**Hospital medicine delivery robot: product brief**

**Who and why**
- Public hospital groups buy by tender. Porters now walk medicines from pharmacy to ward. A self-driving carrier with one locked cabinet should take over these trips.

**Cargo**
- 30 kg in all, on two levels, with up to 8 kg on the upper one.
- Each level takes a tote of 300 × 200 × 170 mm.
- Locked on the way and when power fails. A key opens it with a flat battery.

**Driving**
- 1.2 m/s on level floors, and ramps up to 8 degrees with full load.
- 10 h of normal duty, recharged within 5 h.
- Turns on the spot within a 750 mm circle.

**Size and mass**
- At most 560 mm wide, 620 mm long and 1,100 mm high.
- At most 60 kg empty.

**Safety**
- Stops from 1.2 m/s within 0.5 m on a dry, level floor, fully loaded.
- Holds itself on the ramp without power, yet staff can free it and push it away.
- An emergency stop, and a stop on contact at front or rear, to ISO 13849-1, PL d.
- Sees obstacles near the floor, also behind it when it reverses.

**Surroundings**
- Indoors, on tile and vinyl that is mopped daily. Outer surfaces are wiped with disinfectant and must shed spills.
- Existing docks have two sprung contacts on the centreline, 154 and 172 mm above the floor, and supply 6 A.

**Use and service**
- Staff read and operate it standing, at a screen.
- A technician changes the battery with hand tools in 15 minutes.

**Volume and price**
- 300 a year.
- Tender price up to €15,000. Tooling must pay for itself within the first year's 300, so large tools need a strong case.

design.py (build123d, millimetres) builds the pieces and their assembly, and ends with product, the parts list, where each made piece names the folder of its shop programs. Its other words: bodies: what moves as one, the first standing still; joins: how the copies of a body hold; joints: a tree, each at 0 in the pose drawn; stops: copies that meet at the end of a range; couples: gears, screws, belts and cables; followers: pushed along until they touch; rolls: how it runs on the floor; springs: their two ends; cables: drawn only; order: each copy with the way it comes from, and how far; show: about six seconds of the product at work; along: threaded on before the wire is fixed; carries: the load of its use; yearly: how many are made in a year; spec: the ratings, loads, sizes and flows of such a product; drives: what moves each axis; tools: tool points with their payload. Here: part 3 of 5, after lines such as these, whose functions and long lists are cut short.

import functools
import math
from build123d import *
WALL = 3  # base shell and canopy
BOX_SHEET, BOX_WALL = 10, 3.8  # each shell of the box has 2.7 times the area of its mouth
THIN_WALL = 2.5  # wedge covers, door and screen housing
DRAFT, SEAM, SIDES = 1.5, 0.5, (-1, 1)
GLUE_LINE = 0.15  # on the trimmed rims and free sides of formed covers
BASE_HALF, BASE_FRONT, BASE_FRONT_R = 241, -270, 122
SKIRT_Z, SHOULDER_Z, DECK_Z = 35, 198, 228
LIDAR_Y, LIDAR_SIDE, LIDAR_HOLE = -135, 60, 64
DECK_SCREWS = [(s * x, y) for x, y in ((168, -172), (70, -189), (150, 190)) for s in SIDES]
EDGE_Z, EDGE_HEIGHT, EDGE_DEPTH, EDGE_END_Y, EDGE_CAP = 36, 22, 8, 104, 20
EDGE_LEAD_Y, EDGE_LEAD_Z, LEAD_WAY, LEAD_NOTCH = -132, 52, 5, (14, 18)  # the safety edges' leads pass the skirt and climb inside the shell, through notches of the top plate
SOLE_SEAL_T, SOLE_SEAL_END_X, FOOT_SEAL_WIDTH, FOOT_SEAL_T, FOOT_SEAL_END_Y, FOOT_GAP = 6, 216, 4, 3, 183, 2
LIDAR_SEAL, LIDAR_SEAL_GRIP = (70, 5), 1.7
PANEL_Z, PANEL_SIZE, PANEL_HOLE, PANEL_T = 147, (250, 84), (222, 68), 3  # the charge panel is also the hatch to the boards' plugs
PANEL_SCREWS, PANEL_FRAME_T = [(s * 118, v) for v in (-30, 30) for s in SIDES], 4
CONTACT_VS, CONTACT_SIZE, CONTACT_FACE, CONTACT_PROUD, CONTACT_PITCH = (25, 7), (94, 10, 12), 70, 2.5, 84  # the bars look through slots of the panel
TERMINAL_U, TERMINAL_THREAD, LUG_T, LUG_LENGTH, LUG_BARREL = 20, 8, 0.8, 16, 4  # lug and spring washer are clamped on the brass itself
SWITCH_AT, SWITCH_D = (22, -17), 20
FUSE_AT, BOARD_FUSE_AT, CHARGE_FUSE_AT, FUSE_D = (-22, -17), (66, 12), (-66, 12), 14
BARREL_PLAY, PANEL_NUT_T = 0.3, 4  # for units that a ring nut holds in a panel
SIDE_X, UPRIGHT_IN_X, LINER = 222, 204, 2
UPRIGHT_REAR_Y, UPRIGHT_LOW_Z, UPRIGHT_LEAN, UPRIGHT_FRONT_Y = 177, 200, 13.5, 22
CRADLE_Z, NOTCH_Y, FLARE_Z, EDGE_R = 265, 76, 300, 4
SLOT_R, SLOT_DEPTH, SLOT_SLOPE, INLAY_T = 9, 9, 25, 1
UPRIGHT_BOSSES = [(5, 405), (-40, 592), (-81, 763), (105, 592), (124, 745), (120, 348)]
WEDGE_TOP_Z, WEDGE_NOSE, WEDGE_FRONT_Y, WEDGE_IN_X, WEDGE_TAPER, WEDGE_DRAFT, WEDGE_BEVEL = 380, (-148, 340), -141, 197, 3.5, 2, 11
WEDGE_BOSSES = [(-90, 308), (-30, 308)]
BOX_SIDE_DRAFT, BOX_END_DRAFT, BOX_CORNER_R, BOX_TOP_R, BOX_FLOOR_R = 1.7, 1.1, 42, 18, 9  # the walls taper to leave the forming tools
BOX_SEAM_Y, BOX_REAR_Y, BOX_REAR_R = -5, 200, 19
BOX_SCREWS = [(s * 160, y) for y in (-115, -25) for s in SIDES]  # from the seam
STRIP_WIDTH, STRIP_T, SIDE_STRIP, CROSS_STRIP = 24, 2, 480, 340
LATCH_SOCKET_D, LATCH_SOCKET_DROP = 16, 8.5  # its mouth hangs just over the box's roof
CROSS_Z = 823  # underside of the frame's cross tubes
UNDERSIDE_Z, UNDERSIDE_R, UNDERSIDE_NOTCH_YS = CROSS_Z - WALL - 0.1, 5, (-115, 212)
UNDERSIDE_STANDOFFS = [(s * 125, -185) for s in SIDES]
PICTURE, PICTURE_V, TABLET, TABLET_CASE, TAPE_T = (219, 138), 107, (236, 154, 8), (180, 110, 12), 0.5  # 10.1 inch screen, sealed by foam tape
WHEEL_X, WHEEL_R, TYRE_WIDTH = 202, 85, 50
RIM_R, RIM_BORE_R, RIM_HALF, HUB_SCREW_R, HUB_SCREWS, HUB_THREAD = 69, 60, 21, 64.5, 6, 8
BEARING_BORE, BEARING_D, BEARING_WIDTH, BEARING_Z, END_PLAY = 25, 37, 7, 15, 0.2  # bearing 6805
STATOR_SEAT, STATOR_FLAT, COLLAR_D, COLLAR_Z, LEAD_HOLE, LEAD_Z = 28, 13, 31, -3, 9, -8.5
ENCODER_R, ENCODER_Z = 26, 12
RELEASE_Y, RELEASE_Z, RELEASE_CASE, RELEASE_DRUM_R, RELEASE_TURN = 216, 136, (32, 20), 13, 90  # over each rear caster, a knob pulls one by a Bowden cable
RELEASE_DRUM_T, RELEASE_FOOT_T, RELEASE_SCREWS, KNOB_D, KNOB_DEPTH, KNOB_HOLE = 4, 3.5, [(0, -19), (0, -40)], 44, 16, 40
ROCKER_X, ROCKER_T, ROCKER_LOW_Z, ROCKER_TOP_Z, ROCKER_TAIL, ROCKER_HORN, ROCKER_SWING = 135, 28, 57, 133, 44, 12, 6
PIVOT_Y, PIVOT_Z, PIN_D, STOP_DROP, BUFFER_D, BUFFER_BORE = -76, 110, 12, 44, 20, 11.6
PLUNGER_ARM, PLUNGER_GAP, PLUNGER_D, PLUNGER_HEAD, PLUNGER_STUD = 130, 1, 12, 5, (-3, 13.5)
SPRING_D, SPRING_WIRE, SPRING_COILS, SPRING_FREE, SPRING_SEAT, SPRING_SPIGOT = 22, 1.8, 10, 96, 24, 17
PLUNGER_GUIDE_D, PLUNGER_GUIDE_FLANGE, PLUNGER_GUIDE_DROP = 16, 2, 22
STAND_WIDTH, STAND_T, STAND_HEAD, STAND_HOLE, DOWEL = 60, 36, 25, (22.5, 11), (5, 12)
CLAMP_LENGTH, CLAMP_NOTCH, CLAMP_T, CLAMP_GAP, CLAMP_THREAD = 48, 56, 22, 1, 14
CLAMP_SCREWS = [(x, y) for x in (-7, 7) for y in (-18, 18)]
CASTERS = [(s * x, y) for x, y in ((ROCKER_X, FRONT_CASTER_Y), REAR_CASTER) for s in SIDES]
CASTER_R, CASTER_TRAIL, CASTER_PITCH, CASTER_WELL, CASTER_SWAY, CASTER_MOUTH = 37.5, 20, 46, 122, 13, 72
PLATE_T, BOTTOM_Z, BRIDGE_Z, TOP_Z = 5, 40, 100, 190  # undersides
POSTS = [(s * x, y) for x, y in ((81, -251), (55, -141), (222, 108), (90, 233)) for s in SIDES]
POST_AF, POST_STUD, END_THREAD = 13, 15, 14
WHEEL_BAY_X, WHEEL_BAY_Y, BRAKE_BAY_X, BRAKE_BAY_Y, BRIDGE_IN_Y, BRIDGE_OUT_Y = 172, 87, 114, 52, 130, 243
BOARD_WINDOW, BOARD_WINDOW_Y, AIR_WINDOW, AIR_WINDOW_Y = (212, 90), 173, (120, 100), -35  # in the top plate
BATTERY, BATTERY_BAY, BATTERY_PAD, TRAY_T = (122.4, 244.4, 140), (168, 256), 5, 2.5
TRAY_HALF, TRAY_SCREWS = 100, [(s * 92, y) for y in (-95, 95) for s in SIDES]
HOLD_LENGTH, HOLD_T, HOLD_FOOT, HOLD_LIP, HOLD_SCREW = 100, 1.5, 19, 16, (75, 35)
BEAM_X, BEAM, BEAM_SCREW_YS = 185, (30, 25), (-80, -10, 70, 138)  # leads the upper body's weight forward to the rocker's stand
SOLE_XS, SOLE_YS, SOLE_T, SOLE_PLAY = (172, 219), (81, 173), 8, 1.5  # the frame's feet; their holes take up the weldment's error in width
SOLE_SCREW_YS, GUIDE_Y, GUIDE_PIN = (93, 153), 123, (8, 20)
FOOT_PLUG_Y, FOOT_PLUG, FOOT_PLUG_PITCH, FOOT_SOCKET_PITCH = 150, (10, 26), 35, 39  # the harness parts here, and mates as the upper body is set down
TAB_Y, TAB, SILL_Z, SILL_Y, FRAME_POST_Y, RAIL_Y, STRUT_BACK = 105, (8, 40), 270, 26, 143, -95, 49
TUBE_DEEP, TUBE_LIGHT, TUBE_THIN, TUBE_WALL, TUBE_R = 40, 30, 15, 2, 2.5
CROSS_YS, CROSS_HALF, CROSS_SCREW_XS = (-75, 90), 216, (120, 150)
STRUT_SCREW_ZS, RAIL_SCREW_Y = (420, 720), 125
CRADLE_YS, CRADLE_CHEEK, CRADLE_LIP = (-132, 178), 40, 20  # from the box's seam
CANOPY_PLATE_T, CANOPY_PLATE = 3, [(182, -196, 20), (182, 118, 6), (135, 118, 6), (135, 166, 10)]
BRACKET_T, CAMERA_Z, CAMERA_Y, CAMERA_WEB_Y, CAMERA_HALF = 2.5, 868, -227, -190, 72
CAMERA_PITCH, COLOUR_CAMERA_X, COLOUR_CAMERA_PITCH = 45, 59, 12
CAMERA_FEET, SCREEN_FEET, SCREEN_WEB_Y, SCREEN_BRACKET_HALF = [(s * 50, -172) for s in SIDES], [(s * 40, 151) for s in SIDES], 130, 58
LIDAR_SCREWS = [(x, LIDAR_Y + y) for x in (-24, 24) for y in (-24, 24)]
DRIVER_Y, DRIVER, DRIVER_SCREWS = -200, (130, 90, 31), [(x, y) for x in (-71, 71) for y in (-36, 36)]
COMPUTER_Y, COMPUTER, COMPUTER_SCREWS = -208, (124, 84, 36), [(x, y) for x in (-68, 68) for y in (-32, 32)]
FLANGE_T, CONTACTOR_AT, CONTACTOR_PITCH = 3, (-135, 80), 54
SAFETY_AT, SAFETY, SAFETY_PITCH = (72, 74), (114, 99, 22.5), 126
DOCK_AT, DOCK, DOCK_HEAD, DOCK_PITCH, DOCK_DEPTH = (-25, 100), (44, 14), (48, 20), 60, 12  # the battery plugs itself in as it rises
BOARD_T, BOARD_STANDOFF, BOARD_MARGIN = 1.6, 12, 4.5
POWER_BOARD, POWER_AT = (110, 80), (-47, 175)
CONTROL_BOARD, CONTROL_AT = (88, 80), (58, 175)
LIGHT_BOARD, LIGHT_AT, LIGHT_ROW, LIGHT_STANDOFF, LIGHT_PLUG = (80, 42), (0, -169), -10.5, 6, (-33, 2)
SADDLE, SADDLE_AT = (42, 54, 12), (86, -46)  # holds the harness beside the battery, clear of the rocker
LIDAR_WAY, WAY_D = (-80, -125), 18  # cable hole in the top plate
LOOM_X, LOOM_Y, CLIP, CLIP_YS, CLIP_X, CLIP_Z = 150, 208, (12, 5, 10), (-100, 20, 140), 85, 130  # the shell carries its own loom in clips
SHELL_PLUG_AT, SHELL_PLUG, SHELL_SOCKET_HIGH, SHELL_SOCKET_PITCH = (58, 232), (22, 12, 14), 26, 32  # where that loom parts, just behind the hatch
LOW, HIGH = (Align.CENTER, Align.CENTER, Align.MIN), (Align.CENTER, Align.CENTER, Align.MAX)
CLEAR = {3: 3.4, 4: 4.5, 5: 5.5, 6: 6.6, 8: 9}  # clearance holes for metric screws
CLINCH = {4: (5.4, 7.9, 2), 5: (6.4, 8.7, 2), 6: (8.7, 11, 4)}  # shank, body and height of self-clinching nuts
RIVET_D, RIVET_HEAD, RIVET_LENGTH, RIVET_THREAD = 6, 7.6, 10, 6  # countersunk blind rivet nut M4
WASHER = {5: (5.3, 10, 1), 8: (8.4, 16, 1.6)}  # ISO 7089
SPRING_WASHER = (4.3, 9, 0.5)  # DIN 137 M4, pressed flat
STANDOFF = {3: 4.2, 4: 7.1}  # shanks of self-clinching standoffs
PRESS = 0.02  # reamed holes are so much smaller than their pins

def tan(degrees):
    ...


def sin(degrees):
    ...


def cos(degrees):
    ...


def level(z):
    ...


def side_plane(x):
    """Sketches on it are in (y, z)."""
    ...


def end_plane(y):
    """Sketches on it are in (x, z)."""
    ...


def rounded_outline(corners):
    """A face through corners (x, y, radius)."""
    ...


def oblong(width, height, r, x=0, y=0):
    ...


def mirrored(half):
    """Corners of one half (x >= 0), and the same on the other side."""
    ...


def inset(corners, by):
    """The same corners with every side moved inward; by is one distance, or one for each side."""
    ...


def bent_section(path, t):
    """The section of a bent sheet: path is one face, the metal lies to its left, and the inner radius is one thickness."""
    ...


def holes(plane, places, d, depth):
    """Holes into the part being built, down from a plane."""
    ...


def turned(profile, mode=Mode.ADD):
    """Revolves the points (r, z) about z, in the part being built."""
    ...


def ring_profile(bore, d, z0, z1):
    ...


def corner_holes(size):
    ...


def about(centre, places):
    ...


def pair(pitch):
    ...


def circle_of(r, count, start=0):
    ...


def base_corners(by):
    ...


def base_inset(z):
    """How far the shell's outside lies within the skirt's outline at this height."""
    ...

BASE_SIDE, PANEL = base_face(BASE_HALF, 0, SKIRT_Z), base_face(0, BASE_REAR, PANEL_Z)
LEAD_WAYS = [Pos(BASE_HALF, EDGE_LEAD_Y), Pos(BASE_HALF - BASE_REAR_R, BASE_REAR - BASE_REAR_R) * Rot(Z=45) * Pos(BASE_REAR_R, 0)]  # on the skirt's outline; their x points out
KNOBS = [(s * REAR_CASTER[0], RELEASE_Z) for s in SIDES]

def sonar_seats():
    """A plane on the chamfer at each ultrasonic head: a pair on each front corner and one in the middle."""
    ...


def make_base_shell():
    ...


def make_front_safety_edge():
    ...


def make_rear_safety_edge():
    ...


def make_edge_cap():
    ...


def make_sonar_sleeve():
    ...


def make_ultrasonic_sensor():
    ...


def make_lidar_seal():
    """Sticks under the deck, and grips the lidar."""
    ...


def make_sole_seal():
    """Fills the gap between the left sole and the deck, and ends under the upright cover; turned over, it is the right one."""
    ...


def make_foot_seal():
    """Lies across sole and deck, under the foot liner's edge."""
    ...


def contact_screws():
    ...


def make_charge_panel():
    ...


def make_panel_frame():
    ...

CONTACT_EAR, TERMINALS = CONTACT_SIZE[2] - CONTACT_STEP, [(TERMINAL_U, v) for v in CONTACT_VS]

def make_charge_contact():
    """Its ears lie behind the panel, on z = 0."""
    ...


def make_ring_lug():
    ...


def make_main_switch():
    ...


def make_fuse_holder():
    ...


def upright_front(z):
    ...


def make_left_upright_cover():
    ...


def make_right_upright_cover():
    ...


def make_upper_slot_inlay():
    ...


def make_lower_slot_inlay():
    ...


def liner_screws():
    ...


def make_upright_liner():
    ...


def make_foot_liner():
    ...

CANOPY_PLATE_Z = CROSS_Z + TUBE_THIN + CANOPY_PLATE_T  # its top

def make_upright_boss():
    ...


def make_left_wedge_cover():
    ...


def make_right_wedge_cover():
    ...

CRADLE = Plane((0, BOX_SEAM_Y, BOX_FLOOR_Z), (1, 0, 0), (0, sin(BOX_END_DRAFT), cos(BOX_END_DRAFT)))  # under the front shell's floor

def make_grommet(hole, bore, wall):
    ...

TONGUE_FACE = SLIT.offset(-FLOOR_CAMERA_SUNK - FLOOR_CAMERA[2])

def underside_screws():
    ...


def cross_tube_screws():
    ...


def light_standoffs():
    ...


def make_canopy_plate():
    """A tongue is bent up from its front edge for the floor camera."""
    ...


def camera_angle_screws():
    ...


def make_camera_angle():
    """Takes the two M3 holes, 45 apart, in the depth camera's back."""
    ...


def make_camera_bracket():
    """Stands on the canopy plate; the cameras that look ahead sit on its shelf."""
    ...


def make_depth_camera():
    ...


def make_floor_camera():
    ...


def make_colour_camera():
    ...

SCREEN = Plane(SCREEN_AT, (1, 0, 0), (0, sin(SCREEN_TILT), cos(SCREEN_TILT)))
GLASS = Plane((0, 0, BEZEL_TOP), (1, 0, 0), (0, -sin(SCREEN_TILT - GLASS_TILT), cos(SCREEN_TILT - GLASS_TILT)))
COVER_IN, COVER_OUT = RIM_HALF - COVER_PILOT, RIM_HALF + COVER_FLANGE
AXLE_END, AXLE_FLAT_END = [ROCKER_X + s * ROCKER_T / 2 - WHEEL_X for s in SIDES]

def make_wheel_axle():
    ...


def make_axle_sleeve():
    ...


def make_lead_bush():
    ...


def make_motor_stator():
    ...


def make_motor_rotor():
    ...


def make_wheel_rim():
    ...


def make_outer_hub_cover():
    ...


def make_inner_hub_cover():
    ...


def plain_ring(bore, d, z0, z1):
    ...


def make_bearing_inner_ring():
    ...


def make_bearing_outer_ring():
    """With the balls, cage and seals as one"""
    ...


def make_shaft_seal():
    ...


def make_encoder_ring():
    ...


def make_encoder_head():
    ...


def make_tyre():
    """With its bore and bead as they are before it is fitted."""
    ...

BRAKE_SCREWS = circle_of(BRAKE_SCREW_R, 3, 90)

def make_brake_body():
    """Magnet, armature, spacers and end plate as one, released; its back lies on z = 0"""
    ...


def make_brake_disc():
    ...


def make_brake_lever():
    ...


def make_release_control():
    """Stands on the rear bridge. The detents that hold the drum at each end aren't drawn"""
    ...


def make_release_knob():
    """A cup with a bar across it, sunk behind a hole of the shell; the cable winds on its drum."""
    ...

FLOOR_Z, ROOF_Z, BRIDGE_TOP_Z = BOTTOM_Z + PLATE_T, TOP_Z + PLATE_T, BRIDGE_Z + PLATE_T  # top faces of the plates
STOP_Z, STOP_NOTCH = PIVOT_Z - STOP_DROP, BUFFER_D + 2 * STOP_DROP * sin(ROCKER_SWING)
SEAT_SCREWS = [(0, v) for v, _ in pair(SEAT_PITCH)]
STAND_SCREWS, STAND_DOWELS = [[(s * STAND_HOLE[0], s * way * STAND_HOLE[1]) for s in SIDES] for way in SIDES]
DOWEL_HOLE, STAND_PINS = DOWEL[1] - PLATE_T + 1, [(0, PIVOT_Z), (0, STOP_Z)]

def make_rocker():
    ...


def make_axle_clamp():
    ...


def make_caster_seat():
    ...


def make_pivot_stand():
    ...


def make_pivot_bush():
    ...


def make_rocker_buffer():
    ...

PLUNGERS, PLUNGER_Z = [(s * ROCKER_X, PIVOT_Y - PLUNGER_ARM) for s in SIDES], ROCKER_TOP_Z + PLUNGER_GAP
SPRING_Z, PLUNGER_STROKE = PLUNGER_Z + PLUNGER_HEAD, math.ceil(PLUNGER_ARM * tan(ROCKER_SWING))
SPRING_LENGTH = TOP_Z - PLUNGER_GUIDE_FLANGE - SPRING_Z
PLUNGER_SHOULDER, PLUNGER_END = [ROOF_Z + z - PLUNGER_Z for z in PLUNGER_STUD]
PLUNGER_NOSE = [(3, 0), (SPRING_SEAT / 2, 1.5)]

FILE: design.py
PLUNGER_STEM = [(PLUNGER_D / 2 - 0.55, PLUNGER_SHOULDER), (PLUNGER_D / 2 - 0.05, PLUNGER_SHOULDER - 0.5), (PLUNGER_D / 2 - 0.05, PLUNGER_HEAD + 10), (SPRING_SPIGOT / 2 - 1, PLUNGER_HEAD + 10),
                (SPRING_SPIGOT / 2, PLUNGER_HEAD + 9), (SPRING_SPIGOT / 2, PLUNGER_HEAD), (SPRING_SEAT / 2, PLUNGER_HEAD)]
PLUNGER_THREAD = [(3.1, PLUNGER_END), (4, PLUNGER_END - 0.9), (4, PLUNGER_SHOULDER + 2), (3.1, PLUNGER_SHOULDER + 2), (3.1, PLUNGER_SHOULDER)]
GUIDE_SPIGOT = [(PLUNGER_GUIDE_D / 2 - 0.3, PLATE_T), (PLUNGER_GUIDE_D / 2 + PRESS, PLATE_T - 0.6), (PLUNGER_GUIDE_D / 2 + PRESS, 0), (SPRING_SEAT / 2, 0)]
GUIDE_SLEEVE = [(SPRING_SPIGOT / 2 - 1, -PLUNGER_GUIDE_DROP), (SPRING_SPIGOT / 2, 1 - PLUNGER_GUIDE_DROP), (SPRING_SPIGOT / 2, -PLUNGER_GUIDE_FLANGE), (SPRING_SEAT / 2, -PLUNGER_GUIDE_FLANGE)]


def make_plunger():
    with BuildPart() as plunger:
        turned([(0, PLUNGER_END), *PLUNGER_THREAD, *PLUNGER_STEM, *PLUNGER_NOSE[::-1], (0, 0)])
    return plunger.part


def make_plunger_guide():
    """Its flange lies under the top plate, on z = 0."""
    r = PLUNGER_D / 2
    with BuildPart() as guide:
        turned([(r, PLATE_T), *GUIDE_SPIGOT, *GUIDE_SLEEVE[::-1], (r, -PLUNGER_GUIDE_DROP)])
    return guide.part


def make_plunger_spring():
    return plain_ring(SPRING_D - 2 * SPRING_WIRE, SPRING_D, 0, SPRING_LENGTH)


# ---------------------------------------------------------------- caster: about its swivel, on the floor
CASTER_HOLES = [(u * CASTER_PITCH / 2, v * CASTER_PITCH / 2) for u in SIDES for v in SIDES]


def make_caster_plate():
    with BuildPart() as plate:
        extrude(level(BRIDGE_Z) * rounded_outline(oblong(60, 60, 6)), -3)
        turned([(0, 84), (9, 84), (9, 85.9), (6, 85.9), (6, 92), (24, 92), (24, BRIDGE_Z - 3), (0, BRIDGE_Z - 3)])
        holes(level(BRIDGE_Z), CASTER_HOLES, CLEAR[6], 3)
    return plate.part


def make_caster_fork():
    with BuildPart() as fork:
        turned(ring_profile(12.1, 48, 86, 91.95))
        leg = rounded_outline([(-16, 88, 0), (CASTER_TRAIL - 6, CASTER_R - 10, 8), (CASTER_TRAIL + 14, CASTER_R - 10, 8), (17, 88, 0)])
        extrude([side_plane(x) * leg for x in (-15.5, 13)], 2.5)
        extrude(Plane.YZ * Pos(CASTER_TRAIL, CASTER_R) * Face(Wire.make_circle(4)), 17, both=True)
    return fork.part


def make_caster_wheel():
    with BuildPart() as wheel:
        turned([(4.05, -12.9), (11, -12.9), (13, -7), (26, -7), (28, -12), (CASTER_R, -12, 6), (CASTER_R, 12, 6), (28, 12), (26, 7), (13, 7), (11, 12.9), (4.05, 12.9)])
    return wheel.part


# ---------------------------------------------------------------- chassis
STANDS, RELEASES = [(s * ROCKER_X, PIVOT_Y) for s in SIDES], [(x, RELEASE_Y) for x, z in KNOBS]
PLATE_SCREWS, PLATE_DOWELS = POSTS + [p for at in STANDS for p in about(at, STAND_SCREWS)], [p for at in STANDS for p in about(at, STAND_DOWELS)]
FRAME_X, SOLE_Z = UPRIGHT_IN_X + TUBE_THIN / 2, ROOF_Z + BEAM[1]
BEAM_SCREWS, SOLE_SCREWS, GUIDE_PINS = [[(s * BEAM_X, y) for s in SIDES for y in ys] for ys in (BEAM_SCREW_YS, SOLE_SCREW_YS, [GUIDE_Y])]
FOOT_PLUGS = [(s * FRAME_X, FOOT_PLUG_Y) for s in SIDES]
RELEASE_FEET, SHELL_SOCKET_SCREWS = [p for at in RELEASES for p in about(at, RELEASE_SCREWS)], about(SHELL_PLUG_AT, pair(SHELL_SOCKET_PITCH))
CONTACTOR_SCREWS, ROOF_UNIT_SCREWS = about(CONTACTOR_AT, pair(CONTACTOR_PITCH)), about(SAFETY_AT, pair(SAFETY_PITCH)) + about(DOCK_AT, pair(DOCK_PITCH))


def foot_plug_screws(pitch):
    return [(x, y + v) for x, y in FOOT_PLUGS for v, _ in pair(pitch)]


def make_bottom_plate():
    with BuildPart() as plate:
        with BuildSketch():
            add(rounded_outline(base_corners(WALL)))
            with Locations(*pair(2 * BASE_HALF)):
                for x, y in ((WHEEL_BAY_X, WHEEL_BAY_Y), (BRAKE_BAY_X, BRAKE_BAY_Y)):
                    RectangleRounded(2 * (BASE_HALF - x), 2 * y, 8, mode=Mode.SUBTRACT)
            with Locations(*CASTERS[:2]):
                SlotCenterToCenter(CASTER_SWAY, CASTER_WELL, rotation=90, mode=Mode.SUBTRACT)
            with Locations(*[Pos(x, y - CASTER_SWAY / 2) * Rot(Z=math.copysign(15, x)) for x, y in CASTERS[:2]]):  # the front wells open toward the skirt
                Rectangle(CASTER_MOUTH, CASTER_WELL, align=HIGH[1:], mode=Mode.SUBTRACT)
            with Locations(*CASTERS[2:]):
                Circle(CASTER_WELL / 2, mode=Mode.SUBTRACT)
            RectangleRounded(*BATTERY_BAY, 4, mode=Mode.SUBTRACT)
            with Locations(*[(x, e * 195) for x in (-36, -12, 12, 36) for e in SIDES]):  # air inlets
                SlotOverall(70, 8, rotation=90, mode=Mode.SUBTRACT)
        extrude(amount=PLATE_T)
        for places, d in ((PLATE_SCREWS, CLEAR[6]), (PLATE_DOWELS, DOWEL[0] + 0.1), (TRAY_SCREWS, CLINCH[5][0]), (CONTACTOR_SCREWS, 4)):
            holes(level(PLATE_T), places, d, PLATE_T)
    return plate.part


def make_top_plate():
    with BuildPart() as plate:
        with BuildSketch():
            add(rounded_outline(base_corners(base_inset(ROOF_Z) + WALL + 2)))
            with Locations((0, BRIDGE_OUT_Y + 20)):  # passes the panel frame
                RectangleRounded(PANEL_SIZE[0] + 16, 40, 6, mode=Mode.SUBTRACT)
            with Locations(*LEAD_WAYS):
                RectangleRounded(2 * LEAD_NOTCH[0], LEAD_NOTCH[1], 3, mode=Mode.SUBTRACT)
            for size, y, r in ((BOARD_WINDOW, BOARD_WINDOW_Y, 6), (AIR_WINDOW, AIR_WINDOW_Y, 25)):
                with Locations((0, y)):
                    RectangleRounded(*size, r, mode=Mode.SUBTRACT)
            for (width, length), places in ((DOCK, [DOCK_AT]), (FOOT_PLUG, FOOT_PLUGS)):
                with Locations(*places):
                    RectangleRounded(width + 3, length + 3, 2, mode=Mode.SUBTRACT)
        extrude(amount=PLATE_T)
        tapped = DECK_SCREWS + about((0, COMPUTER_Y), COMPUTER_SCREWS) + ROOF_UNIT_SCREWS
        for places, d in ((PLATE_SCREWS + BEAM_SCREWS, CLEAR[6]), (tapped, 4), (foot_plug_screws(FOOT_SOCKET_PITCH), 3), (LIDAR_SCREWS, CLEAR[3]), ([LIDAR_WAY], WAY_D), (PLUNGERS, PLUNGER_GUIDE_D)):
            holes(level(PLATE_T), places, d, PLATE_T)
    return plate.part


BEAM_YS, GUIDE_HOLE = (PIVOT_Y - STAND_T / 2, SOLE_YS[1]), GUIDE_PIN[1] - SOLE_T


def make_chassis_beam():
    width, high = BEAM
    with BuildPart() as beam:
        with Locations((0, BEAM_YS[0])):
            Box(width, BEAM_YS[1] - BEAM_YS[0], high, align=(Align.CENTER, Align.MIN, Align.MIN))
        holes(level(END_THREAD), [(0, y) for y in BEAM_SCREW_YS], 6, END_THREAD)
        holes(level(high), [(0, y) for y in SOLE_SCREW_YS], 8, high)
        holes(level(high), [(0, GUIDE_Y)], GUIDE_PIN[0] - PRESS, GUIDE_HOLE)
    return beam.part


def driver_screws():
    return about((0, DRIVER_Y), DRIVER_SCREWS)


def make_driver_shelf():
    with BuildPart() as shelf:
        extrude(rounded_outline(mirrored([(66, -BRIDGE_IN_Y, 10), (94, -160, 10), (94, BASE_FRONT + 9, 10)])), PLATE_T)
        holes(level(PLATE_T), POSTS[:4], CLEAR[6], PLATE_T)
        holes(level(PLATE_T), driver_screws(), 4, PLATE_T)
    return shelf.part


def board_standoffs():
    return about(POWER_AT, corner_holes(POWER_BOARD)) + about(CONTROL_AT, corner_holes(CONTROL_BOARD))

def make_rear_caster_bridge():
    outline = [(108, BRIDGE_IN_Y, 15), (200, 96, 15), (232, 96, 8), (232, 128, 10), (190, 220, 20), (100, BRIDGE_OUT_Y, 20)]
    with BuildPart() as bridge:
        extrude(rounded_outline(mirrored(outline)), PLATE_T)
        for places, d in ((POSTS[4:], CLEAR[6]), ([p for c in CASTERS[2:] for p in about(c, CASTER_HOLES)], CLINCH[6][0]), (board_standoffs(), STANDOFF[3]), (RELEASE_FEET, 4), (SHELL_SOCKET_SCREWS, 3)):
            holes(level(PLATE_T), places, d, PLATE_T)
    return bridge.part


LOWER_POST, UPPER_POST = BRIDGE_Z - FLOOR_Z, TOP_Z - BRIDGE_TOP_Z
STUD_PROFILE = [(2.3, -POST_STUD), (3, 0.7 - POST_STUD), (3, -2), (2.3, -2), (2.3, 0)]


def hexagon(across):
    with BuildSketch(mode=Mode.PRIVATE) as sketch:
        RegularPolygon(across / 2, 6, major_radius=False)
    return sketch.face()


def make_lower_post():
    with BuildPart() as post:
        extrude(hexagon(POST_AF), LOWER_POST)
        holes(level(END_THREAD), [(0, 0)], 6, END_THREAD)
        holes(level(LOWER_POST), [(0, 0)], 6, END_THREAD)
    return post.part


def make_upper_post():
    with BuildPart() as post:
        extrude(hexagon(POST_AF), UPPER_POST)
        turned([(0, -POST_STUD), *STUD_PROFILE, (0, 0)])
        holes(level(UPPER_POST), [(0, 0)], 6, END_THREAD)
    return post.part


def make_deck_standoff():
    high = DECK_Z - WALL - ROOF_Z
    with BuildPart() as standoff:
        extrude(hexagon(7), high)
        Cylinder(2, 6, align=HIGH)
        holes(level(high), [(0, 0)], 4, 9)
    return standoff.part


BATTERY_Z = BOTTOM_Z + BATTERY_PAD * 0.7  # the pad is squeezed


def hold_down_screws():
    return [(s * HOLD_SCREW[0], v * HOLD_SCREW[1]) for s in SIDES for v in SIDES]


def make_battery_tray():
    end = BATTERY[1] / 2 + 0.8
    with BuildPart() as tray:
        extrude(rounded_outline(oblong(2 * TRAY_HALF, 2 * end - 20, 8)), -TRAY_T)
        extrude(Plane.YZ * bent_section([(end, 20), (end, 0), (-end, 0), (-end, 20)], TRAY_T), 45, both=True)
        holes(Plane.XY, TRAY_SCREWS, CLEAR[5], TRAY_T)
        holes(Plane.XY, hold_down_screws(), CLINCH[4][0], TRAY_T)
    return tray.part


def make_battery_pad():
    with BuildPart() as pad:
        extrude(rounded_outline(oblong(BATTERY[0] - 10, BATTERY[1] - 20, 8)), BATTERY_PAD)
    return pad.part


def make_battery_hold_down():
    x, high = BATTERY[0] / 2 + 0.6, BATTERY_Z + BATTERY[2] - BOTTOM_Z
    with BuildPart() as hold:
        extrude(Plane.XZ * bent_section([(x - HOLD_LIP, high), (x, high), (x, 0), (x + HOLD_FOOT, 0)], HOLD_T), HOLD_LENGTH / 2, both=True)
        holes(level(HOLD_T), hold_down_screws()[2:], CLEAR[4], HOLD_T)
    return hold.part


def make_battery():
    with BuildPart() as battery:
        Box(*BATTERY, align=LOW)
        fillet(battery.edges(), 4)
        socket = oblong(DOCK[0] + 0.4, DOCK[1] + 0.4, 2, *DOCK_AT)  # for power and CAN
        extrude(level(BATTERY[2]) * rounded_outline(socket), -DOCK_DEPTH - 1, mode=Mode.SUBTRACT)
        chamfer(battery.faces().sort_by(Axis.Z)[-1].inner_wires()[0].edges(), 2)
    return battery.part


def make_cable_saddle(size, wall):
    width, high, long = size
    with BuildPart() as saddle:
        with BuildSketch(Plane.XZ):
            RectangleRounded(width, high, 1.5 * wall, align=HIGH[1:])
            offset(amount=-wall, mode=Mode.SUBTRACT)
        extrude(amount=long / 2, both=True)
    return saddle.part


def cased_unit(size, screws):
    """An aluminium case with fins, on two mounting strips."""
    with BuildPart() as unit:
        Box(*size, align=LOW)
        with Locations(*[(0, y) for x, y in screws[:2]]):
            Box(2 * screws[-1][0] + 10, 12, FLANGE_T, align=LOW)
        with Locations(*[(x, 0, size[2]) for x in range(-48, 49, 12)]):
            Box(7, size[1], 6, align=HIGH, mode=Mode.SUBTRACT)
        with Locations((0, 0, 17)):  # terminals at both ends
            Box(size[0] + 8, 50, 14)
        holes(level(FLANGE_T), screws, CLEAR[4], FLANGE_T)
    return unit.part


def make_servo_driver():
    return cased_unit(DRIVER, DRIVER_SCREWS)


def make_navigation_computer():
    return cased_unit(COMPUTER, COMPUTER_SCREWS)


def flange(pitch, width, screw):
    """The foot of a bought unit, with two holes along x, in the part being built."""
    extrude(rounded_outline(oblong(pitch + 3 * screw, width, 3)), FLANGE_T)
    holes(level(FLANGE_T), pair(pitch), CLEAR[screw], FLANGE_T)


def housing(size, z0, z1, mode=Mode.ADD):
    extrude(level(z0) * rounded_outline(oblong(*size[:2], 2)), z1 - z0, mode=mode)


def make_contactor():
    with BuildPart() as contactor:
        flange(CONTACTOR_PITCH, 20, 4)
        housing((42, 34), 0, 42)
        with Locations(*[(u, 0, 42) for u, _ in pair(18)]):
            Cylinder(4.5, 7, align=LOW)
    return contactor.part


def make_safety_controller():
    with BuildPart() as controller:
        flange(SAFETY_PITCH, 16, 4)
        housing(SAFETY, 0, SAFETY[2])
    return controller.part


def make_battery_connector():
    with BuildPart() as connector:
        flange(DOCK_PITCH, DOCK_HEAD[1] + 4, 4)
        housing(DOCK_HEAD, 0, 18)
        housing(DOCK, BATTERY_Z + BATTERY[2] - DOCK_DEPTH - ROOF_Z, 0)
        chamfer(connector.edges().group_by(Axis.Z)[0], 1)
    return connector.part


def make_foot_socket():
    width, length = FOOT_PLUG
    with BuildPart() as socket:
        flange(FOOT_SOCKET_PITCH, width + 4, 3)
        housing((length, width), -9, 0)
        housing((length + 4, width + 4), 0, BEAM[1] - 6)
        housing((length + 0.2, width + 0.2), BEAM[1] - 14, BEAM[1], Mode.SUBTRACT)
    return socket.part


def make_foot_plug():
    width, length = FOOT_PLUG
    with BuildPart() as plug:
        flange(FOOT_PLUG_PITCH, width + 4, 3)
        housing((length, width), -SOLE_T - 4, 13)
        chamfer(plug.edges().group_by(Axis.Z)[-1], SOLE_PLAY)
    return plug.part


def plug_nose(top, play, mode=Mode.ADD):
    """The shell plug's nose with its two catches, or the room for it, in the part being built."""
    width, depth = [size - 4 + 2 * play for size in SHELL_PLUG[:2]]
    housing((width, depth), top - 9 - play, top, mode)
    extrude(Plane.XZ * rounded_outline(mirrored([(width / 2 - 0.1, top - 7, 0), (width / 2 + 0.6, top - 4, 0)])), 1.5 + play, both=True, mode=mode)


def make_shell_socket():
    with BuildPart() as socket:
        flange(SHELL_SOCKET_PITCH, SHELL_PLUG[1], 3)
        housing(SHELL_PLUG, 0, SHELL_SOCKET_HIGH)
        plug_nose(SHELL_SOCKET_HIGH, 0.1, Mode.SUBTRACT)
    return socket.part


def make_shell_plug():
    with BuildPart() as plug:
        housing(SHELL_PLUG, 0, SHELL_PLUG[2])
        plug_nose(0, 0)
    return plug.part


def make_lidar():
    deck = DECK_Z - ROOF_Z
    with BuildPart() as lidar:
        extrude(rounded_outline(oblong(LIDAR_SIDE, LIDAR_SIDE, 3)), deck)
        turned([(0, deck), (27, deck), (27, deck + 5), (24, deck + 6), (26, deck + 27), (26, deck + 31, 2), (0, deck + 31)])
        holes(level(8), [(x, y - LIDAR_Y) for x, y in LIDAR_SCREWS], 3, 8)
    return lidar.part


def bare_board(size):
    with BuildPart() as board:
        extrude(rounded_outline(oblong(*size, 3)), BOARD_T)
        holes(level(BOARD_T), corner_holes(size), 3.2, BOARD_T)
    return board.part


def make_power_board():
    return bare_board(POWER_BOARD)


def make_control_board():
    return bare_board(CONTROL_BOARD)


def make_light_board():
    return bare_board(LIGHT_BOARD)


# ---------------------------------------------------------------- welded frame (MAG fillet welds); tubes lie along z, their thin way along x
SILL_TOP, RAIL_Z = SILL_Z + TUBE_DEEP, CROSS_Z - TUBE_LIGHT
SILL_LENGTH, RAIL_LENGTH, FRAME_POST_LENGTH = FRAME_POST_Y - SILL_Y, FRAME_POST_Y - RAIL_Y, CROSS_Z - SILL_Z
STRUT_LENGTH = (RAIL_Z - SILL_TOP) / cos(UPRIGHT_LEAN)
TAB_LENGTH = SILL_Z - SOLE_Z - SOLE_T


def tube_section(depth):
    with BuildSketch(mode=Mode.PRIVATE) as section:
        RectangleRounded(TUBE_THIN, depth, TUBE_R)
        RectangleRounded(TUBE_THIN - 2 * TUBE_WALL, depth - 2 * TUBE_WALL, TUBE_R - TUBE_WALL, mode=Mode.SUBTRACT)
    return section.face()


RAIL_RIVETS, STRUT_RIVETS = [RAIL_SCREW_Y - RAIL_Y], [(z - SILL_TOP) / cos(UPRIGHT_LEAN) for z in STRUT_SCREW_ZS]
CROSS_RIVETS = [s * x for x in CROSS_SCREW_XS for s in SIDES]
TUBE_SIDES = [Plane((s * TUBE_THIN / 2, 0, 0), (0, 0, 1), (s, 0, 0)) for s in SIDES]


def rivet_seats(stations):
    """In both walls of a tube, so that it goes in either way round."""
    return [side.location * Pos(z, 0) for side in TUBE_SIDES for z in stations]


def make_frame_sill():
    with BuildPart() as sill:
        extrude(tube_section(TUBE_DEEP), SILL_LENGTH)
    return sill.part


def make_frame_rail():
    with BuildPart() as rail:
        extrude(tube_section(TUBE_LIGHT), RAIL_LENGTH)
        with Locations(*rivet_seats(RAIL_RIVETS)):
            CounterSinkHole(RIVET_D / 2, RIVET_HEAD / 2, TUBE_WALL + 1, 90)
    return rail.part


def make_frame_post():
    with BuildPart() as post:  # the cables rise inside it
        extrude(tube_section(TUBE_LIGHT), FRAME_POST_LENGTH)
    return post.part


def make_post_bush():
    with BuildPart() as bush:
        extrude(rounded_outline(oblong(TUBE_THIN, TUBE_LIGHT, TUBE_R)), 1.5)
        inside = oblong(TUBE_THIN - 2 * TUBE_WALL, TUBE_LIGHT - 2 * TUBE_WALL, 1)
        extrude(rounded_outline(inset(inside, -0.05)), -10)
        extrude(rounded_outline(inset(inside, 1)), 10, both=True, mode=Mode.SUBTRACT)
    return bush.part


def make_frame_strut():
    with BuildPart() as strut:
        extrude(level(-TUBE_DEEP) * tube_section(TUBE_DEEP), STRUT_LENGTH + 2 * TUBE_DEEP)
        for z, keep in ((0, Keep.TOP), (STRUT_LENGTH, Keep.BOTTOM)):
            split(bisect_by=Plane((0, 0, z), z_dir=(0, sin(UPRIGHT_LEAN), cos(UPRIGHT_LEAN))), keep=keep)
        with Locations(*rivet_seats(STRUT_RIVETS)):
            CounterSinkHole(RIVET_D / 2, RIVET_HEAD / 2, TUBE_WALL + 1, 90)
    return strut.part


def make_cross_tube():
    with BuildPart() as tube:
        extrude(tube_section(TUBE_LIGHT), CROSS_HALF, both=True)
        with Locations(*rivet_seats(CROSS_RIVETS)):
            CounterSinkHole(RIVET_D / 2, RIVET_HEAD / 2, TUBE_WALL + 1, 90)
    return tube.part


def make_frame_tab():
    with BuildPart() as tab:
        Box(*TAB, TAB_LENGTH, align=LOW)
    return tab.part


def make_frame_sole():
    """The left one, flush with the deck; turned over, it is the right one. Both are bolted to the welding fixture."""
    (x0, x1), (y0, y1), (width, length) = SOLE_XS, SOLE_YS, FOOT_PLUG
    with BuildPart() as sole:
        with BuildSketch():
            add(rounded_outline(oblong(x1 - x0, y1 - y0, 3, (x0 + x1) / 2, (y0 + y1) / 2)))
            with Locations((FRAME_X + width / 2, FOOT_PLUG_Y)):
                RectangleRounded(2 * width + 1, length + 1, 2, mode=Mode.SUBTRACT)
            with Locations((BEAM_X, GUIDE_Y)):
                SlotOverall(GUIDE_PIN[0] + 2 * SOLE_PLAY, GUIDE_PIN[0] + 0.5, mode=Mode.SUBTRACT)
        extrude(amount=SOLE_T)
        holes(level(SOLE_T), SOLE_SCREWS[2:], 8 + 2 * SOLE_PLAY, SOLE_T)
        holes(level(SOLE_T), foot_plug_screws(FOOT_PLUG_PITCH)[2:], 3, SOLE_T)
    return sole.part


def make_cradle_tray():
    """The box's front shell lies on z = 0, with its seam on y = 0."""
    x, (front, rear) = UPRIGHT_IN_X - TRAY_T, CRADLE_YS
    with BuildPart() as tray:
        cheeks = bent_section([(x, CRADLE_CHEEK), (x, 0), (-x, 0), (-x, CRADLE_CHEEK)], TRAY_T)
        extrude(end_plane(rear - 2 * TRAY_T - 3) * cheeks, rear - front - 4 * TRAY_T - 6)
        lips = bent_section([(rear, -CRADLE_LIP), (rear, 0), (front, 0), (front, -CRADLE_LIP)], TRAY_T)
        extrude(Plane.YZ * lips, WEDGE_IN_X - 2, both=True)
        extrude([rounded_outline(oblong(115, 100, 20, s * 75, y)) for s in SIDES for y in (-40, 90)], -TRAY_T, mode=Mode.SUBTRACT)
        holes(Plane.XY, BOX_SCREWS, CLINCH[5][0], TRAY_T)
        holes(Plane.XY, about((0, -BOX_SEAM_Y), SOLE_SCREWS), WASHER[8][1] + 2, TRAY_T)  # the soles' screws and their driver pass here
        bosses = [tuple(CRADLE.to_local_coords(Vector(0, y, z)))[1:] for y, z in WEDGE_BOSSES]
        holes(side_plane(UPRIGHT_IN_X), bosses, CLEAR[3] + 0.4, 2 * UPRIGHT_IN_X)
    return tray.part


# ---------------------------------------------------------------- standard parts
def metric_screw(d, length, head, socket, sunk):
    with BuildPart() as screw:
        turned([(0, -length), (d / 2 - 0.4, -length), (d / 2, 0.4 - length), (d / 2, 0), *head, (0, head[-1][1])])
        extrude(level(head[-1][1]) * hexagon(socket), -sunk, mode=Mode.SUBTRACT)
    return screw.part


@functools.cache
def make_button_screw(d, length):
    """ISO 7380"""
    r, high, socket = {3: (2.85, 1.65, 2), 4: (3.8, 2.2, 2.5), 5: (4.75, 2.75, 3), 6: (5.25, 3.3, 4), 8: (7, 4.4, 5)}[d]
    return metric_screw(d, length, [(r, 0), (r, 0.15 * high), (0.85 * r, 0.55 * high), (0.62 * socket, high)], socket, 0.6 * high)


@functools.cache
def make_cap_screw(d, length):
    """ISO 4762"""
    r, socket = {4: (3.5, 3), 5: (4.25, 4)}[d]
    return metric_screw(d, length, [(r, 0), (r, 0.9 * d), (0.9 * r, d)], socket, d / 2)


@functools.cache
def make_tapping_screw():
    """Pan head, 2.9 x 9.5"""
    with BuildPart() as screw:
        turned([(0, -9.5), (0.3, -9.5), (1.45, -7.2), (1.45, 0), (2.75, 0), (2.75, 1.4), (1.8, 2.4), (0, 2.4)])
        with Locations((0, 0, 2.4)):
            Box(3, 0.6, 1.3, align=HIGH, mode=Mode.SUBTRACT)
            Box(0.6, 3, 1.3, align=HIGH, mode=Mode.SUBTRACT)
    return screw.part


@functools.cache
def make_clinch_nut(d):
    shank, body, high = CLINCH[d]
    with BuildPart() as nut:
        turned([(d / 2, -0.9), (shank / 2, -0.9), (shank / 2, 0), (body / 2, 0), (body / 2, high), (d / 2, high)])
    return nut.part


@functools.cache
def make_clinch_standoff(d, length):
    return plain_ring(d, STANDOFF[d], 0, length)


def make_ring_nut(d):
    """Drawn without its flats"""
    return plain_ring(d, d + 6, 0, PANEL_NUT_T)


def make_washer(size):
    bore, d, t = WASHER[size]
    return plain_ring(bore, d, 0, t)


def make_spring_washer():
    bore, d, t = SPRING_WASHER
    return plain_ring(bore, d, 0, t)


def make_lock_nut():
    """ISO 7040 M8"""
    with BuildPart() as nut:
        extrude(hexagon(13), 6.8)
        turned([(0, 6.8), (6.1, 6.8), (5.2, 9.2), (0, 9.2)])
        Hole(4)
    return nut.part


def make_rivet_nut():
    """As set in a tube's wall."""
    r, head, bulge = RIVET_D / 2, RIVET_HEAD / 2, -TUBE_WALL - 1.2
    with BuildPart() as nut:
        turned([(2, 0), (head, 0), (r, r - head), (r, -TUBE_WALL), (head, -TUBE_WALL), (head, bulge), (r, bulge), (r, -RIVET_LENGTH), (2, -RIVET_LENGTH)])
    return nut.part


def make_dowel_pin(d, length):
    """ISO 2338"""
    with BuildPart() as pin:
        Cylinder(d / 2, length, align=LOW)
        chamfer(pin.edges().filter_by(GeomType.CIRCLE), d / 10)
    return pin.part


# ---------------------------------------------------------------- places
def on(plane, places, z=0, flip=False):
    """Places on a plane, z above it; flipped ones point their own z the other way."""
    return [plane.location * Pos(x, y, z) * Rot(X=180 * flip) for x, y in places]


def up(places, z):
    return on(Plane.XY, places, z)


def down(places, z):
    return on(Plane.XY, places, z, True)


def inward(side, places, x):
    """Places (y, z) on one side of the robot, their own z pointing to its middle."""
    return on(side_plane(side * x), places, flip=side > 0)


def put(piece, places):
    return [place * piece for place in places]


def flat_on_sides(x, thickness):
    """Places for a flat piece drawn in (y, z) that lies from x outward, on both sides."""
    return [side_plane(-x - thickness).location, side_plane(x).location]


WHEELS = [Plane((s * WHEEL_X, 0, WHEEL_R), (0, s, 0), (s, 0, 0)) for s in SIDES]
HUBS = [wheel.location for wheel in WHEELS]
INNER_HUBS = [hub * Rot(X=180) for hub in HUBS]
BEARINGS = [hub * Pos(0, 0, BEARING_Z) for both in zip(INNER_HUBS, HUBS) for hub in both]
ROCKERS, BRAKES = pair(2 * ROCKER_X), [wheel.offset(AXLE_FLAT_END) for wheel in WHEELS]
FRAME_POSTS = [(s * FRAME_X, FRAME_POST_Y + TUBE_LIGHT / 2) for s in SIDES]
CASTER_SCREWS = [p for c in CASTERS for p in about(c, CASTER_HOLES)]
BOARD_Z, LIGHT_Z = BRIDGE_Z + BOARD_STANDOFF, CANOPY_PLATE_Z - LIGHT_STANDOFF
STRIP_SAG = [BOX_WALL + STRIP_WIDTH / 2 * tan(draft) for draft in (BOX_SIDE_DRAFT, BOX_END_DRAFT)]
TABLET_AT = SCREEN.location * GLASS.location * Pos(0, PICTURE_V, -THIN_WALL - TAPE_T)
ANTENNAS = [(s * 28, -120) for s in SIDES]
DECK_CLIPS = [*up([(LOOM_X, y) for y in CLIP_YS], DECK_Z - WALL), Pos(CLIP_X, LOOM_Y, DECK_Z - WALL) * Rot(Z=90)]
WALL_CLIPS = [way * Pos(-base_inset(CLIP_Z) - WALL - GLUE_LINE, 0, CLIP_Z) * Rot(Y=90 - DRAFT) * Rot(Z=90) for way in LEAD_WAYS]
LATCH_PLUG_Z = UNDERSIDE_Z - LATCH_SOCKET_DROP

if __name__ == "__main__":
    assembly = Compound(children=[
        Pos(0, 0, BOTTOM_Z) * make_bottom_plate(),  # Bottom plate-1
        *put(make_lower_post(), up(POSTS, FLOOR_Z)),  # Lower post
        *put(make_upper_post(), up(POSTS, BRIDGE_TOP_Z)),  # Upper post
        *put(make_button_screw(6, 16), down(PLATE_SCREWS, BOTTOM_Z) + up(PLATE_SCREWS, ROOF_Z)),  # Chassis screw, thread lock
        Pos(0, 0, BRIDGE_Z) * make_driver_shelf(),  # Driver shelf-1
        Pos(0, 0, BRIDGE_Z) * make_rear_caster_bridge(),  # Rear caster bridge-1
        *put(make_caster_plate(), up(CASTERS, 0)),  # Caster plate
        *put(make_caster_fork(), up(CASTERS, 0)),  # Caster fork
        *put(make_caster_wheel(), [Pos(x, y + CASTER_TRAIL, CASTER_R) * Rot(Y=90) for x, y in CASTERS]),  # Caster wheel
        *put(make_clinch_nut(6), up(CASTER_SCREWS, BRIDGE_TOP_Z)),  # Caster nut
        *put(make_button_screw(6, 12), down(CASTER_SCREWS, BRIDGE_Z - 3)),  # Caster screw, thread lock
        Pos(0, 0, TOP_Z) * make_top_plate(),  # Top plate-1
        Pos(*LIDAR_WAY, ROOF_Z) * make_grommet(WAY_D, WAY_D - 2, PLATE_T),  # Plate grommet-1
        *put(make_cable_saddle(SADDLE, 2), up([(s * SADDLE_AT[0], SADDLE_AT[1]) for s in SIDES], TOP_Z)),  # Cable saddle
        *put(make_deck_standoff(), up(DECK_SCREWS, ROOF_Z)),  # Deck standoff
        *put(make_chassis_beam(), up(pair(2 * BEAM_X), ROOF_Z)),  # Chassis beam
        *put(make_button_screw(6, 16), down(BEAM_SCREWS, TOP_Z)),  # Beam screw, thread lock
        *put(make_dowel_pin(*GUIDE_PIN), up(GUIDE_PINS, SOLE_Z - GUIDE_HOLE)),  # Guide pin
        *put(make_foot_socket(), [place * Rot(Z=90) for place in up(FOOT_PLUGS, ROOF_Z)]),  # Foot socket
        *put(make_button_screw(3, 8), up(foot_plug_screws(FOOT_SOCKET_PITCH), ROOF_Z + FLANGE_T) + down(foot_plug_screws(FOOT_PLUG_PITCH), SOLE_Z - FLANGE_T) + up(SHELL_SOCKET_SCREWS, BRIDGE_TOP_Z + FLANGE_T)),  # Connector screw

        *put(make_wheel_axle(), HUBS),  # Wheel axle
        *put(make_axle_sleeve(), [hub * Pos(0, 0, AXLE_END) for hub in HUBS]),  # Axle sleeve
        *put(make_lead_bush(), [hub * Pos(0, 0, LEAD_Z) * Rot(X=90 * s) for hub in HUBS for s in SIDES]),  # Lead bush
        *put(make_motor_stator(), HUBS),  # Motor stator
        *put(make_motor_rotor(), HUBS),  # Motor rotor
        *put(make_wheel_rim(), HUBS),  # Wheel rim
        *put(make_tyre(), HUBS),  # Tyre
        *put(make_outer_hub_cover(), HUBS),  # Outer hub cover
        *put(make_inner_hub_cover(), INNER_HUBS),  # Inner hub cover
        *put(make_bearing_inner_ring(), BEARINGS),  # Bearing inner ring
        *put(make_bearing_outer_ring(), BEARINGS),  # Bearing outer ring
        *put(make_shaft_seal(), INNER_HUBS),  # Shaft seal
        *put(make_encoder_ring(), INNER_HUBS),  # Encoder ring
        *put(make_encoder_head(), [hub * Pos(0, -ENCODER_R, COLLAR_Z) for hub in HUBS]),  # Encoder head
        *put(make_button_screw(4, 10), [p for both in zip(INNER_HUBS, HUBS) for hub in both for p in on(Plane(hub), circle_of(HUB_SCREW_R, HUB_SCREWS), COVER_OUT)]),  # Hub screw, thread lock
        *put(make_brake_body(), [brake.location for brake in BRAKES]),  # Brake body
        *put(make_brake_disc(), [brake.location for brake in BRAKES]),  # Brake disc
        *put(make_brake_lever(), [brake.location for brake in BRAKES]),  # Brake lever
        *put(make_release_control(), up(RELEASES, BRIDGE_TOP_Z)),  # Release control
        *put(make_release_knob(), on(end_plane(RELEASE_Y), KNOBS, flip=True)),  # Release knob
        *put(make_button_screw(4, 8), up(RELEASE_FEET, BRIDGE_TOP_Z + RELEASE_FOOT_T)),  # Release screw, thread lock
        *put(make_cap_screw(4, 35), [p for brake in BRAKES for p in on(brake, BRAKE_SCREWS, -ROCKER_T, True)]),  # Brake screw, thread lock
        *put(make_rocker(), up(ROCKERS, 0)),  # Rocker
        *put(make_axle_clamp(), up(ROCKERS, WHEEL_R)),  # Axle clamp
        *put(make_cap_screw(5, 35), down([p for c in ROCKERS for p in about(c, CLAMP_SCREWS)], WHEEL_R - CLAMP_GAP / 2 - CLAMP_T)),  # Clamp screw
        *put(make_caster_seat(), up(CASTERS[:2], BRIDGE_Z)),  # Caster seat
        *put(make_button_screw(6, 16), down([p for c in CASTERS[:2] for p in about(c, SEAT_SCREWS)], BRIDGE_Z)),  # Seat screw, thread lock
        *put(make_pivot_bush(), [Pos(x + s * ROCKER_T / 2, y, PIVOT_Z) * Rot(Y=90 * s) for x, y in STANDS for s in SIDES]),  # Pivot bush
        *put(make_pivot_stand(), up(STANDS, 0)),  # Pivot stand
        *put(make_dowel_pin(*DOWEL), down(PLATE_DOWELS, FLOOR_Z + DOWEL_HOLE)),  # Stand dowel
        *put(make_dowel_pin(PIN_D, STAND_WIDTH), [p for x, y in STANDS for p in on(side_plane(x - STAND_WIDTH / 2), about((y, 0), STAND_PINS))]),  # Rocker pin
        *put(make_rocker_buffer(), [Pos(x, y, STOP_Z) * Rot(Y=90) for x, y in STANDS]),  # Rocker buffer
        *put(make_plunger_guide(), up(PLUNGERS, TOP_Z)),  # Plunger guide
        *put(make_plunger_spring(), up(PLUNGERS, SPRING_Z)),  # Plunger spring
        *put(make_plunger(), up(PLUNGERS, PLUNGER_Z)),  # Plunger
        *put(make_washer(8), up(PLUNGERS, ROOF_Z)),  # Plunger washer
        *put(make_lock_nut(), up(PLUNGERS, ROOF_Z + WASHER[8][2])),  # Plunger nut

        Pos(0, 0, BOTTOM_Z) * make_battery_tray(),  # Battery tray-1
        Pos(0, 0, BOTTOM_Z) * make_battery_pad(),  # Battery pad-1
        Pos(0, 0, BATTERY_Z) * make_battery(),  # Battery-1
        *put(make_battery_hold_down(), [Pos(0, 0, BOTTOM_Z) * Rot(Z=90 - 90 * s) for s in SIDES]),  # Battery hold-down
        *put(make_clinch_nut(4), down(hold_down_screws(), BOTTOM_Z - TRAY_T)),  # Hold-down nut
        *put(make_button_screw(4, 6), up(hold_down_screws(), BOTTOM_Z + HOLD_T)),  # Hold-down screw
        *put(make_clinch_nut(5), up(TRAY_SCREWS, FLOOR_Z)),  # Tray nut
        *put(make_button_screw(5, 10), down(TRAY_SCREWS, BOTTOM_Z - TRAY_T)),  # Tray screw
        Pos(*CONTACTOR_AT, FLOOR_Z) * make_contactor(),  # Contactor-1
        Pos(*SAFETY_AT, ROOF_Z) * make_safety_controller(),  # Safety controller-1
        Pos(*DOCK_AT, ROOF_Z) * make_battery_connector(),  # Battery connector-1
        Pos(0, DRIVER_Y, BRIDGE_TOP_Z) * make_servo_driver(),  # Servo driver-1
        Pos(0, COMPUTER_Y, TOP_Z) * Rot(X=180) * make_navigation_computer(),  # Navigation computer-1
        *put(make_button_screw(4, 8), up(CONTACTOR_SCREWS, FLOOR_Z + FLANGE_T) + up(driver_screws(), BRIDGE_TOP_Z + FLANGE_T) + down(about((0, COMPUTER_Y), COMPUTER_SCREWS), TOP_Z - FLANGE_T) + up(ROOF_UNIT_SCREWS, ROOF_Z + FLANGE_T)),  # Unit screw, thread lock
        *put(make_clinch_standoff(3, BOARD_STANDOFF), up(board_standoffs(), BRIDGE_Z)),  # Board standoff
        Pos(*POWER_AT, BOARD_Z) * make_power_board(),  # Power board-1
        Pos(*CONTROL_AT, BOARD_Z) * make_control_board(),  # Control board-1
        *put(make_button_screw(3, 6), up(board_standoffs(), BOARD_Z + BOARD_T) + down(light_standoffs(), LIGHT_Z - BOARD_T)),  # Board screw
        Pos(0, LIDAR_Y, ROOF_Z) * make_lidar(),  # Lidar-1
        *put(make_button_screw(3, 10), down(LIDAR_SCREWS, TOP_Z)),  # Lidar screw

        make_base_shell(),  # Base shell-1
        *put(make_button_screw(4, 8), up(DECK_SCREWS, DECK_Z)),  # Deck screw
        *put(make_sonar_sleeve(), [seat.location for seat in sonar_seats()]),  # Sonar sleeve
        *put(make_ultrasonic_sensor(), [seat.location for seat in sonar_seats()]),  # Ultrasonic sensor
        Pos(0, LIDAR_Y, DECK_Z - WALL - LIDAR_SEAL[1]) * make_lidar_seal(),  # Lidar seal-1
        *put(make_cable_saddle(CLIP, 1), DECK_CLIPS + WALL_CLIPS),  # Loom clip
        Pos(*SHELL_PLUG_AT, BRIDGE_TOP_Z) * make_shell_socket(),  # Shell socket-1
        Pos(*SHELL_PLUG_AT, BRIDGE_TOP_Z + SHELL_SOCKET_HIGH) * make_shell_plug(),  # Shell plug-1
        make_front_safety_edge(),  # Front safety edge-1
        make_rear_safety_edge(),  # Rear safety edge-1
        *put(make_edge_cap(), [Pos(0, e * (EDGE_END_Y + EDGE_CAP / 2)) * Rot(Z=90 - 90 * s) for e in SIDES for s in SIDES]),  # Edge cap
        PANEL.offset(-WALL).location * make_panel_frame(),  # Panel frame-1
        PANEL.location * make_charge_panel(),  # Charge panel-1

        *put(make_button_screw(3, 10), on(PANEL, PANEL_SCREWS, PANEL_T)),  # Panel screw
        *put(make_charge_contact(), on(PANEL, [(0, v) for v in CONTACT_VS])),  # Charge contact
        *put(make_button_screw(3, 8), on(PANEL, contact_screws(), PANEL_T)),  # Contact screw
        *put(make_ring_lug(), on(PANEL, TERMINALS, -CONTACT_EAR, True)),  # Ring lug
        *put(make_spring_washer(), on(PANEL, TERMINALS, -CONTACT_EAR - LUG_T, True)),  # Terminal washer
        *put(make_button_screw(4, 8), on(PANEL, TERMINALS, -CONTACT_EAR - LUG_T - SPRING_WASHER[2], True)),  # Terminal screw
        *put(make_main_switch(), on(PANEL, [SWITCH_AT], PANEL_T)),  # Main switch
        *put(make_ring_nut(SWITCH_D), on(PANEL, [SWITCH_AT], flip=True)),  # Main switch nut
        *put(make_fuse_holder(), on(PANEL, [FUSE_AT], PANEL_T)),  # Fuse holder
        *put(make_fuse_holder(), on(PANEL, [BOARD_FUSE_AT, CHARGE_FUSE_AT], PANEL_T)),  # Board fuse holder
        *put(make_ring_nut(FUSE_D), on(PANEL, [FUSE_AT, BOARD_FUSE_AT, CHARGE_FUSE_AT], flip=True)),  # Fuse holder nut

        *put(make_frame_sill(), [Pos(s * FRAME_X, SILL_Y, SILL_Z + TUBE_DEEP / 2) * Rot(X=-90) for s in SIDES]),  # Frame sill
        *put(make_frame_rail(), [Pos(s * FRAME_X, RAIL_Y, RAIL_Z + TUBE_LIGHT / 2) * Rot(X=-90) for s in SIDES]),  # Frame rail
        *put(make_frame_post(), up(FRAME_POSTS, SILL_Z)),  # Frame post
        *put(make_frame_strut(), [Pos(s * FRAME_X, upright_front(SILL_TOP) + STRUT_BACK, SILL_TOP) * Rot(X=UPRIGHT_LEAN) for s in SIDES]),  # Frame strut
        *put(make_frame_tab(), up([(s * FRAME_X, TAB_Y) for s in SIDES], SOLE_Z + SOLE_T)),  # Frame tab
        *put(make_frame_sole(), [Pos(0, 0, SOLE_Z + SOLE_T) * Rot(Y=180), Pos(0, 0, SOLE_Z)]),  # Frame sole
        *put(make_sole_seal(), [Pos(0, 0, DECK_Z) * Rot(Y=180), Pos(0, 0, DECK_Z - SOLE_SEAL_T)]),  # Sole seal
        *put(make_foot_seal(), up([(s * (UPRIGHT_IN_X - FOOT_SEAL_WIDTH / 2), NOTCH_Y) for s in SIDES], DECK_Z)),  # Foot seal
        *put(make_foot_plug(), [place * Rot(Z=90) for place in down(FOOT_PLUGS, SOLE_Z)]),  # Foot plug
        *put(make_cross_tube(), [Pos(0, y, CROSS_Z + TUBE_THIN / 2) * Rot(Y=90) for y in CROSS_YS]),  # Cross tube
        *put(make_post_bush(), up(FRAME_POSTS, CROSS_Z) + down(FRAME_POSTS, SILL_Z)),  # Post bush
        *put(make_rivet_nut(), [p for s in SIDES for p in inward(s, liner_screws(), UPRIGHT_IN_X)] + up(cross_tube_screws(), CROSS_Z + TUBE_THIN) + down(underside_screws()[:4], CROSS_Z)),  # Rivet nut
        CRADLE.location * make_cradle_tray(),  # Cradle tray-1
        *put(make_clinch_nut(5), on(CRADLE, BOX_SCREWS, -TRAY_T, True)),  # Cradle nut
        *put(make_washer(8), up(SOLE_SCREWS, SOLE_Z + SOLE_T)),  # Sole washer
        *put(make_button_screw(8, 25), up(SOLE_SCREWS, SOLE_Z + SOLE_T + WASHER[8][2])),  # Sole screw

        make_right_upright_cover(),  # Right upright cover-1
        make_left_upright_cover(),  # Left upright cover-1
        *put(make_upper_slot_inlay(), flat_on_sides(SIDE_X - SLOT_DEPTH, INLAY_T)),  # Upper slot inlay
        *put(make_lower_slot_inlay(), flat_on_sides(SIDE_X - SLOT_DEPTH, INLAY_T)),  # Lower slot inlay
        *put(make_upright_boss(), [p for s in SIDES for p in inward(s, UPRIGHT_BOSSES, UPRIGHT_IN_X)]),  # Upright boss
        *put(make_upright_liner(), flat_on_sides(UPRIGHT_IN_X - LINER, LINER)),  # Upright liner
        *put(make_foot_liner(), flat_on_sides(UPRIGHT_IN_X - LINER, LINER)),  # Foot liner
        *put(make_button_screw(4, 12), [p for s in SIDES for p in inward(s, liner_screws(), UPRIGHT_IN_X - LINER)]),  # Liner screw
        *put(make_tapping_screw(), [p for s in SIDES for p in inward(s, UPRIGHT_BOSSES, UPRIGHT_IN_X - LINER)]),  # Upright screw
        make_right_wedge_cover(),  # Right wedge cover-1
        make_left_wedge_cover(),  # Left wedge cover-1
        *put(make_tapping_screw(), [p for s in SIDES for p in inward(s, WEDGE_BOSSES, UPRIGHT_IN_X - TRAY_T)]),  # Wedge screw

        Pos(0, 0, CANOPY_PLATE_Z - CANOPY_PLATE_T) * make_canopy_plate(),  # Canopy plate-1
        *put(make_clinch_standoff(4, CANOPY_PLATE_Z - CROSS_Z), down(UNDERSIDE_STANDOFFS, CANOPY_PLATE_Z)),  # Underside standoff
        *put(make_button_screw(4, 12), up(cross_tube_screws(), CANOPY_PLATE_Z)),  # Canopy plate screw
        *put(make_button_screw(4, 8), up(CAMERA_FEET, CANOPY_PLATE_Z + BRACKET_T) + down(SCREEN_FEET, CANOPY_PLATE_Z - CANOPY_PLATE_T) + up(camera_angle_screws(), CAMERA_Z + BRACKET_T)),  # Bracket screw
        Pos(0, 0, CANOPY_PLATE_Z) * make_camera_bracket(),  # Camera bracket-1
        Pos(0, 0, CAMERA_Z) * make_camera_angle(),  # Camera angle-1
        Pos(0, CAMERA_Y, CAMERA_Z) * make_depth_camera(),  # Depth camera-1
        Pos(COLOUR_CAMERA_X, CAMERA_Y, CAMERA_Z) * make_colour_camera(),  # Colour camera-1
        TONGUE_FACE.location * make_floor_camera(),  # Floor camera-1
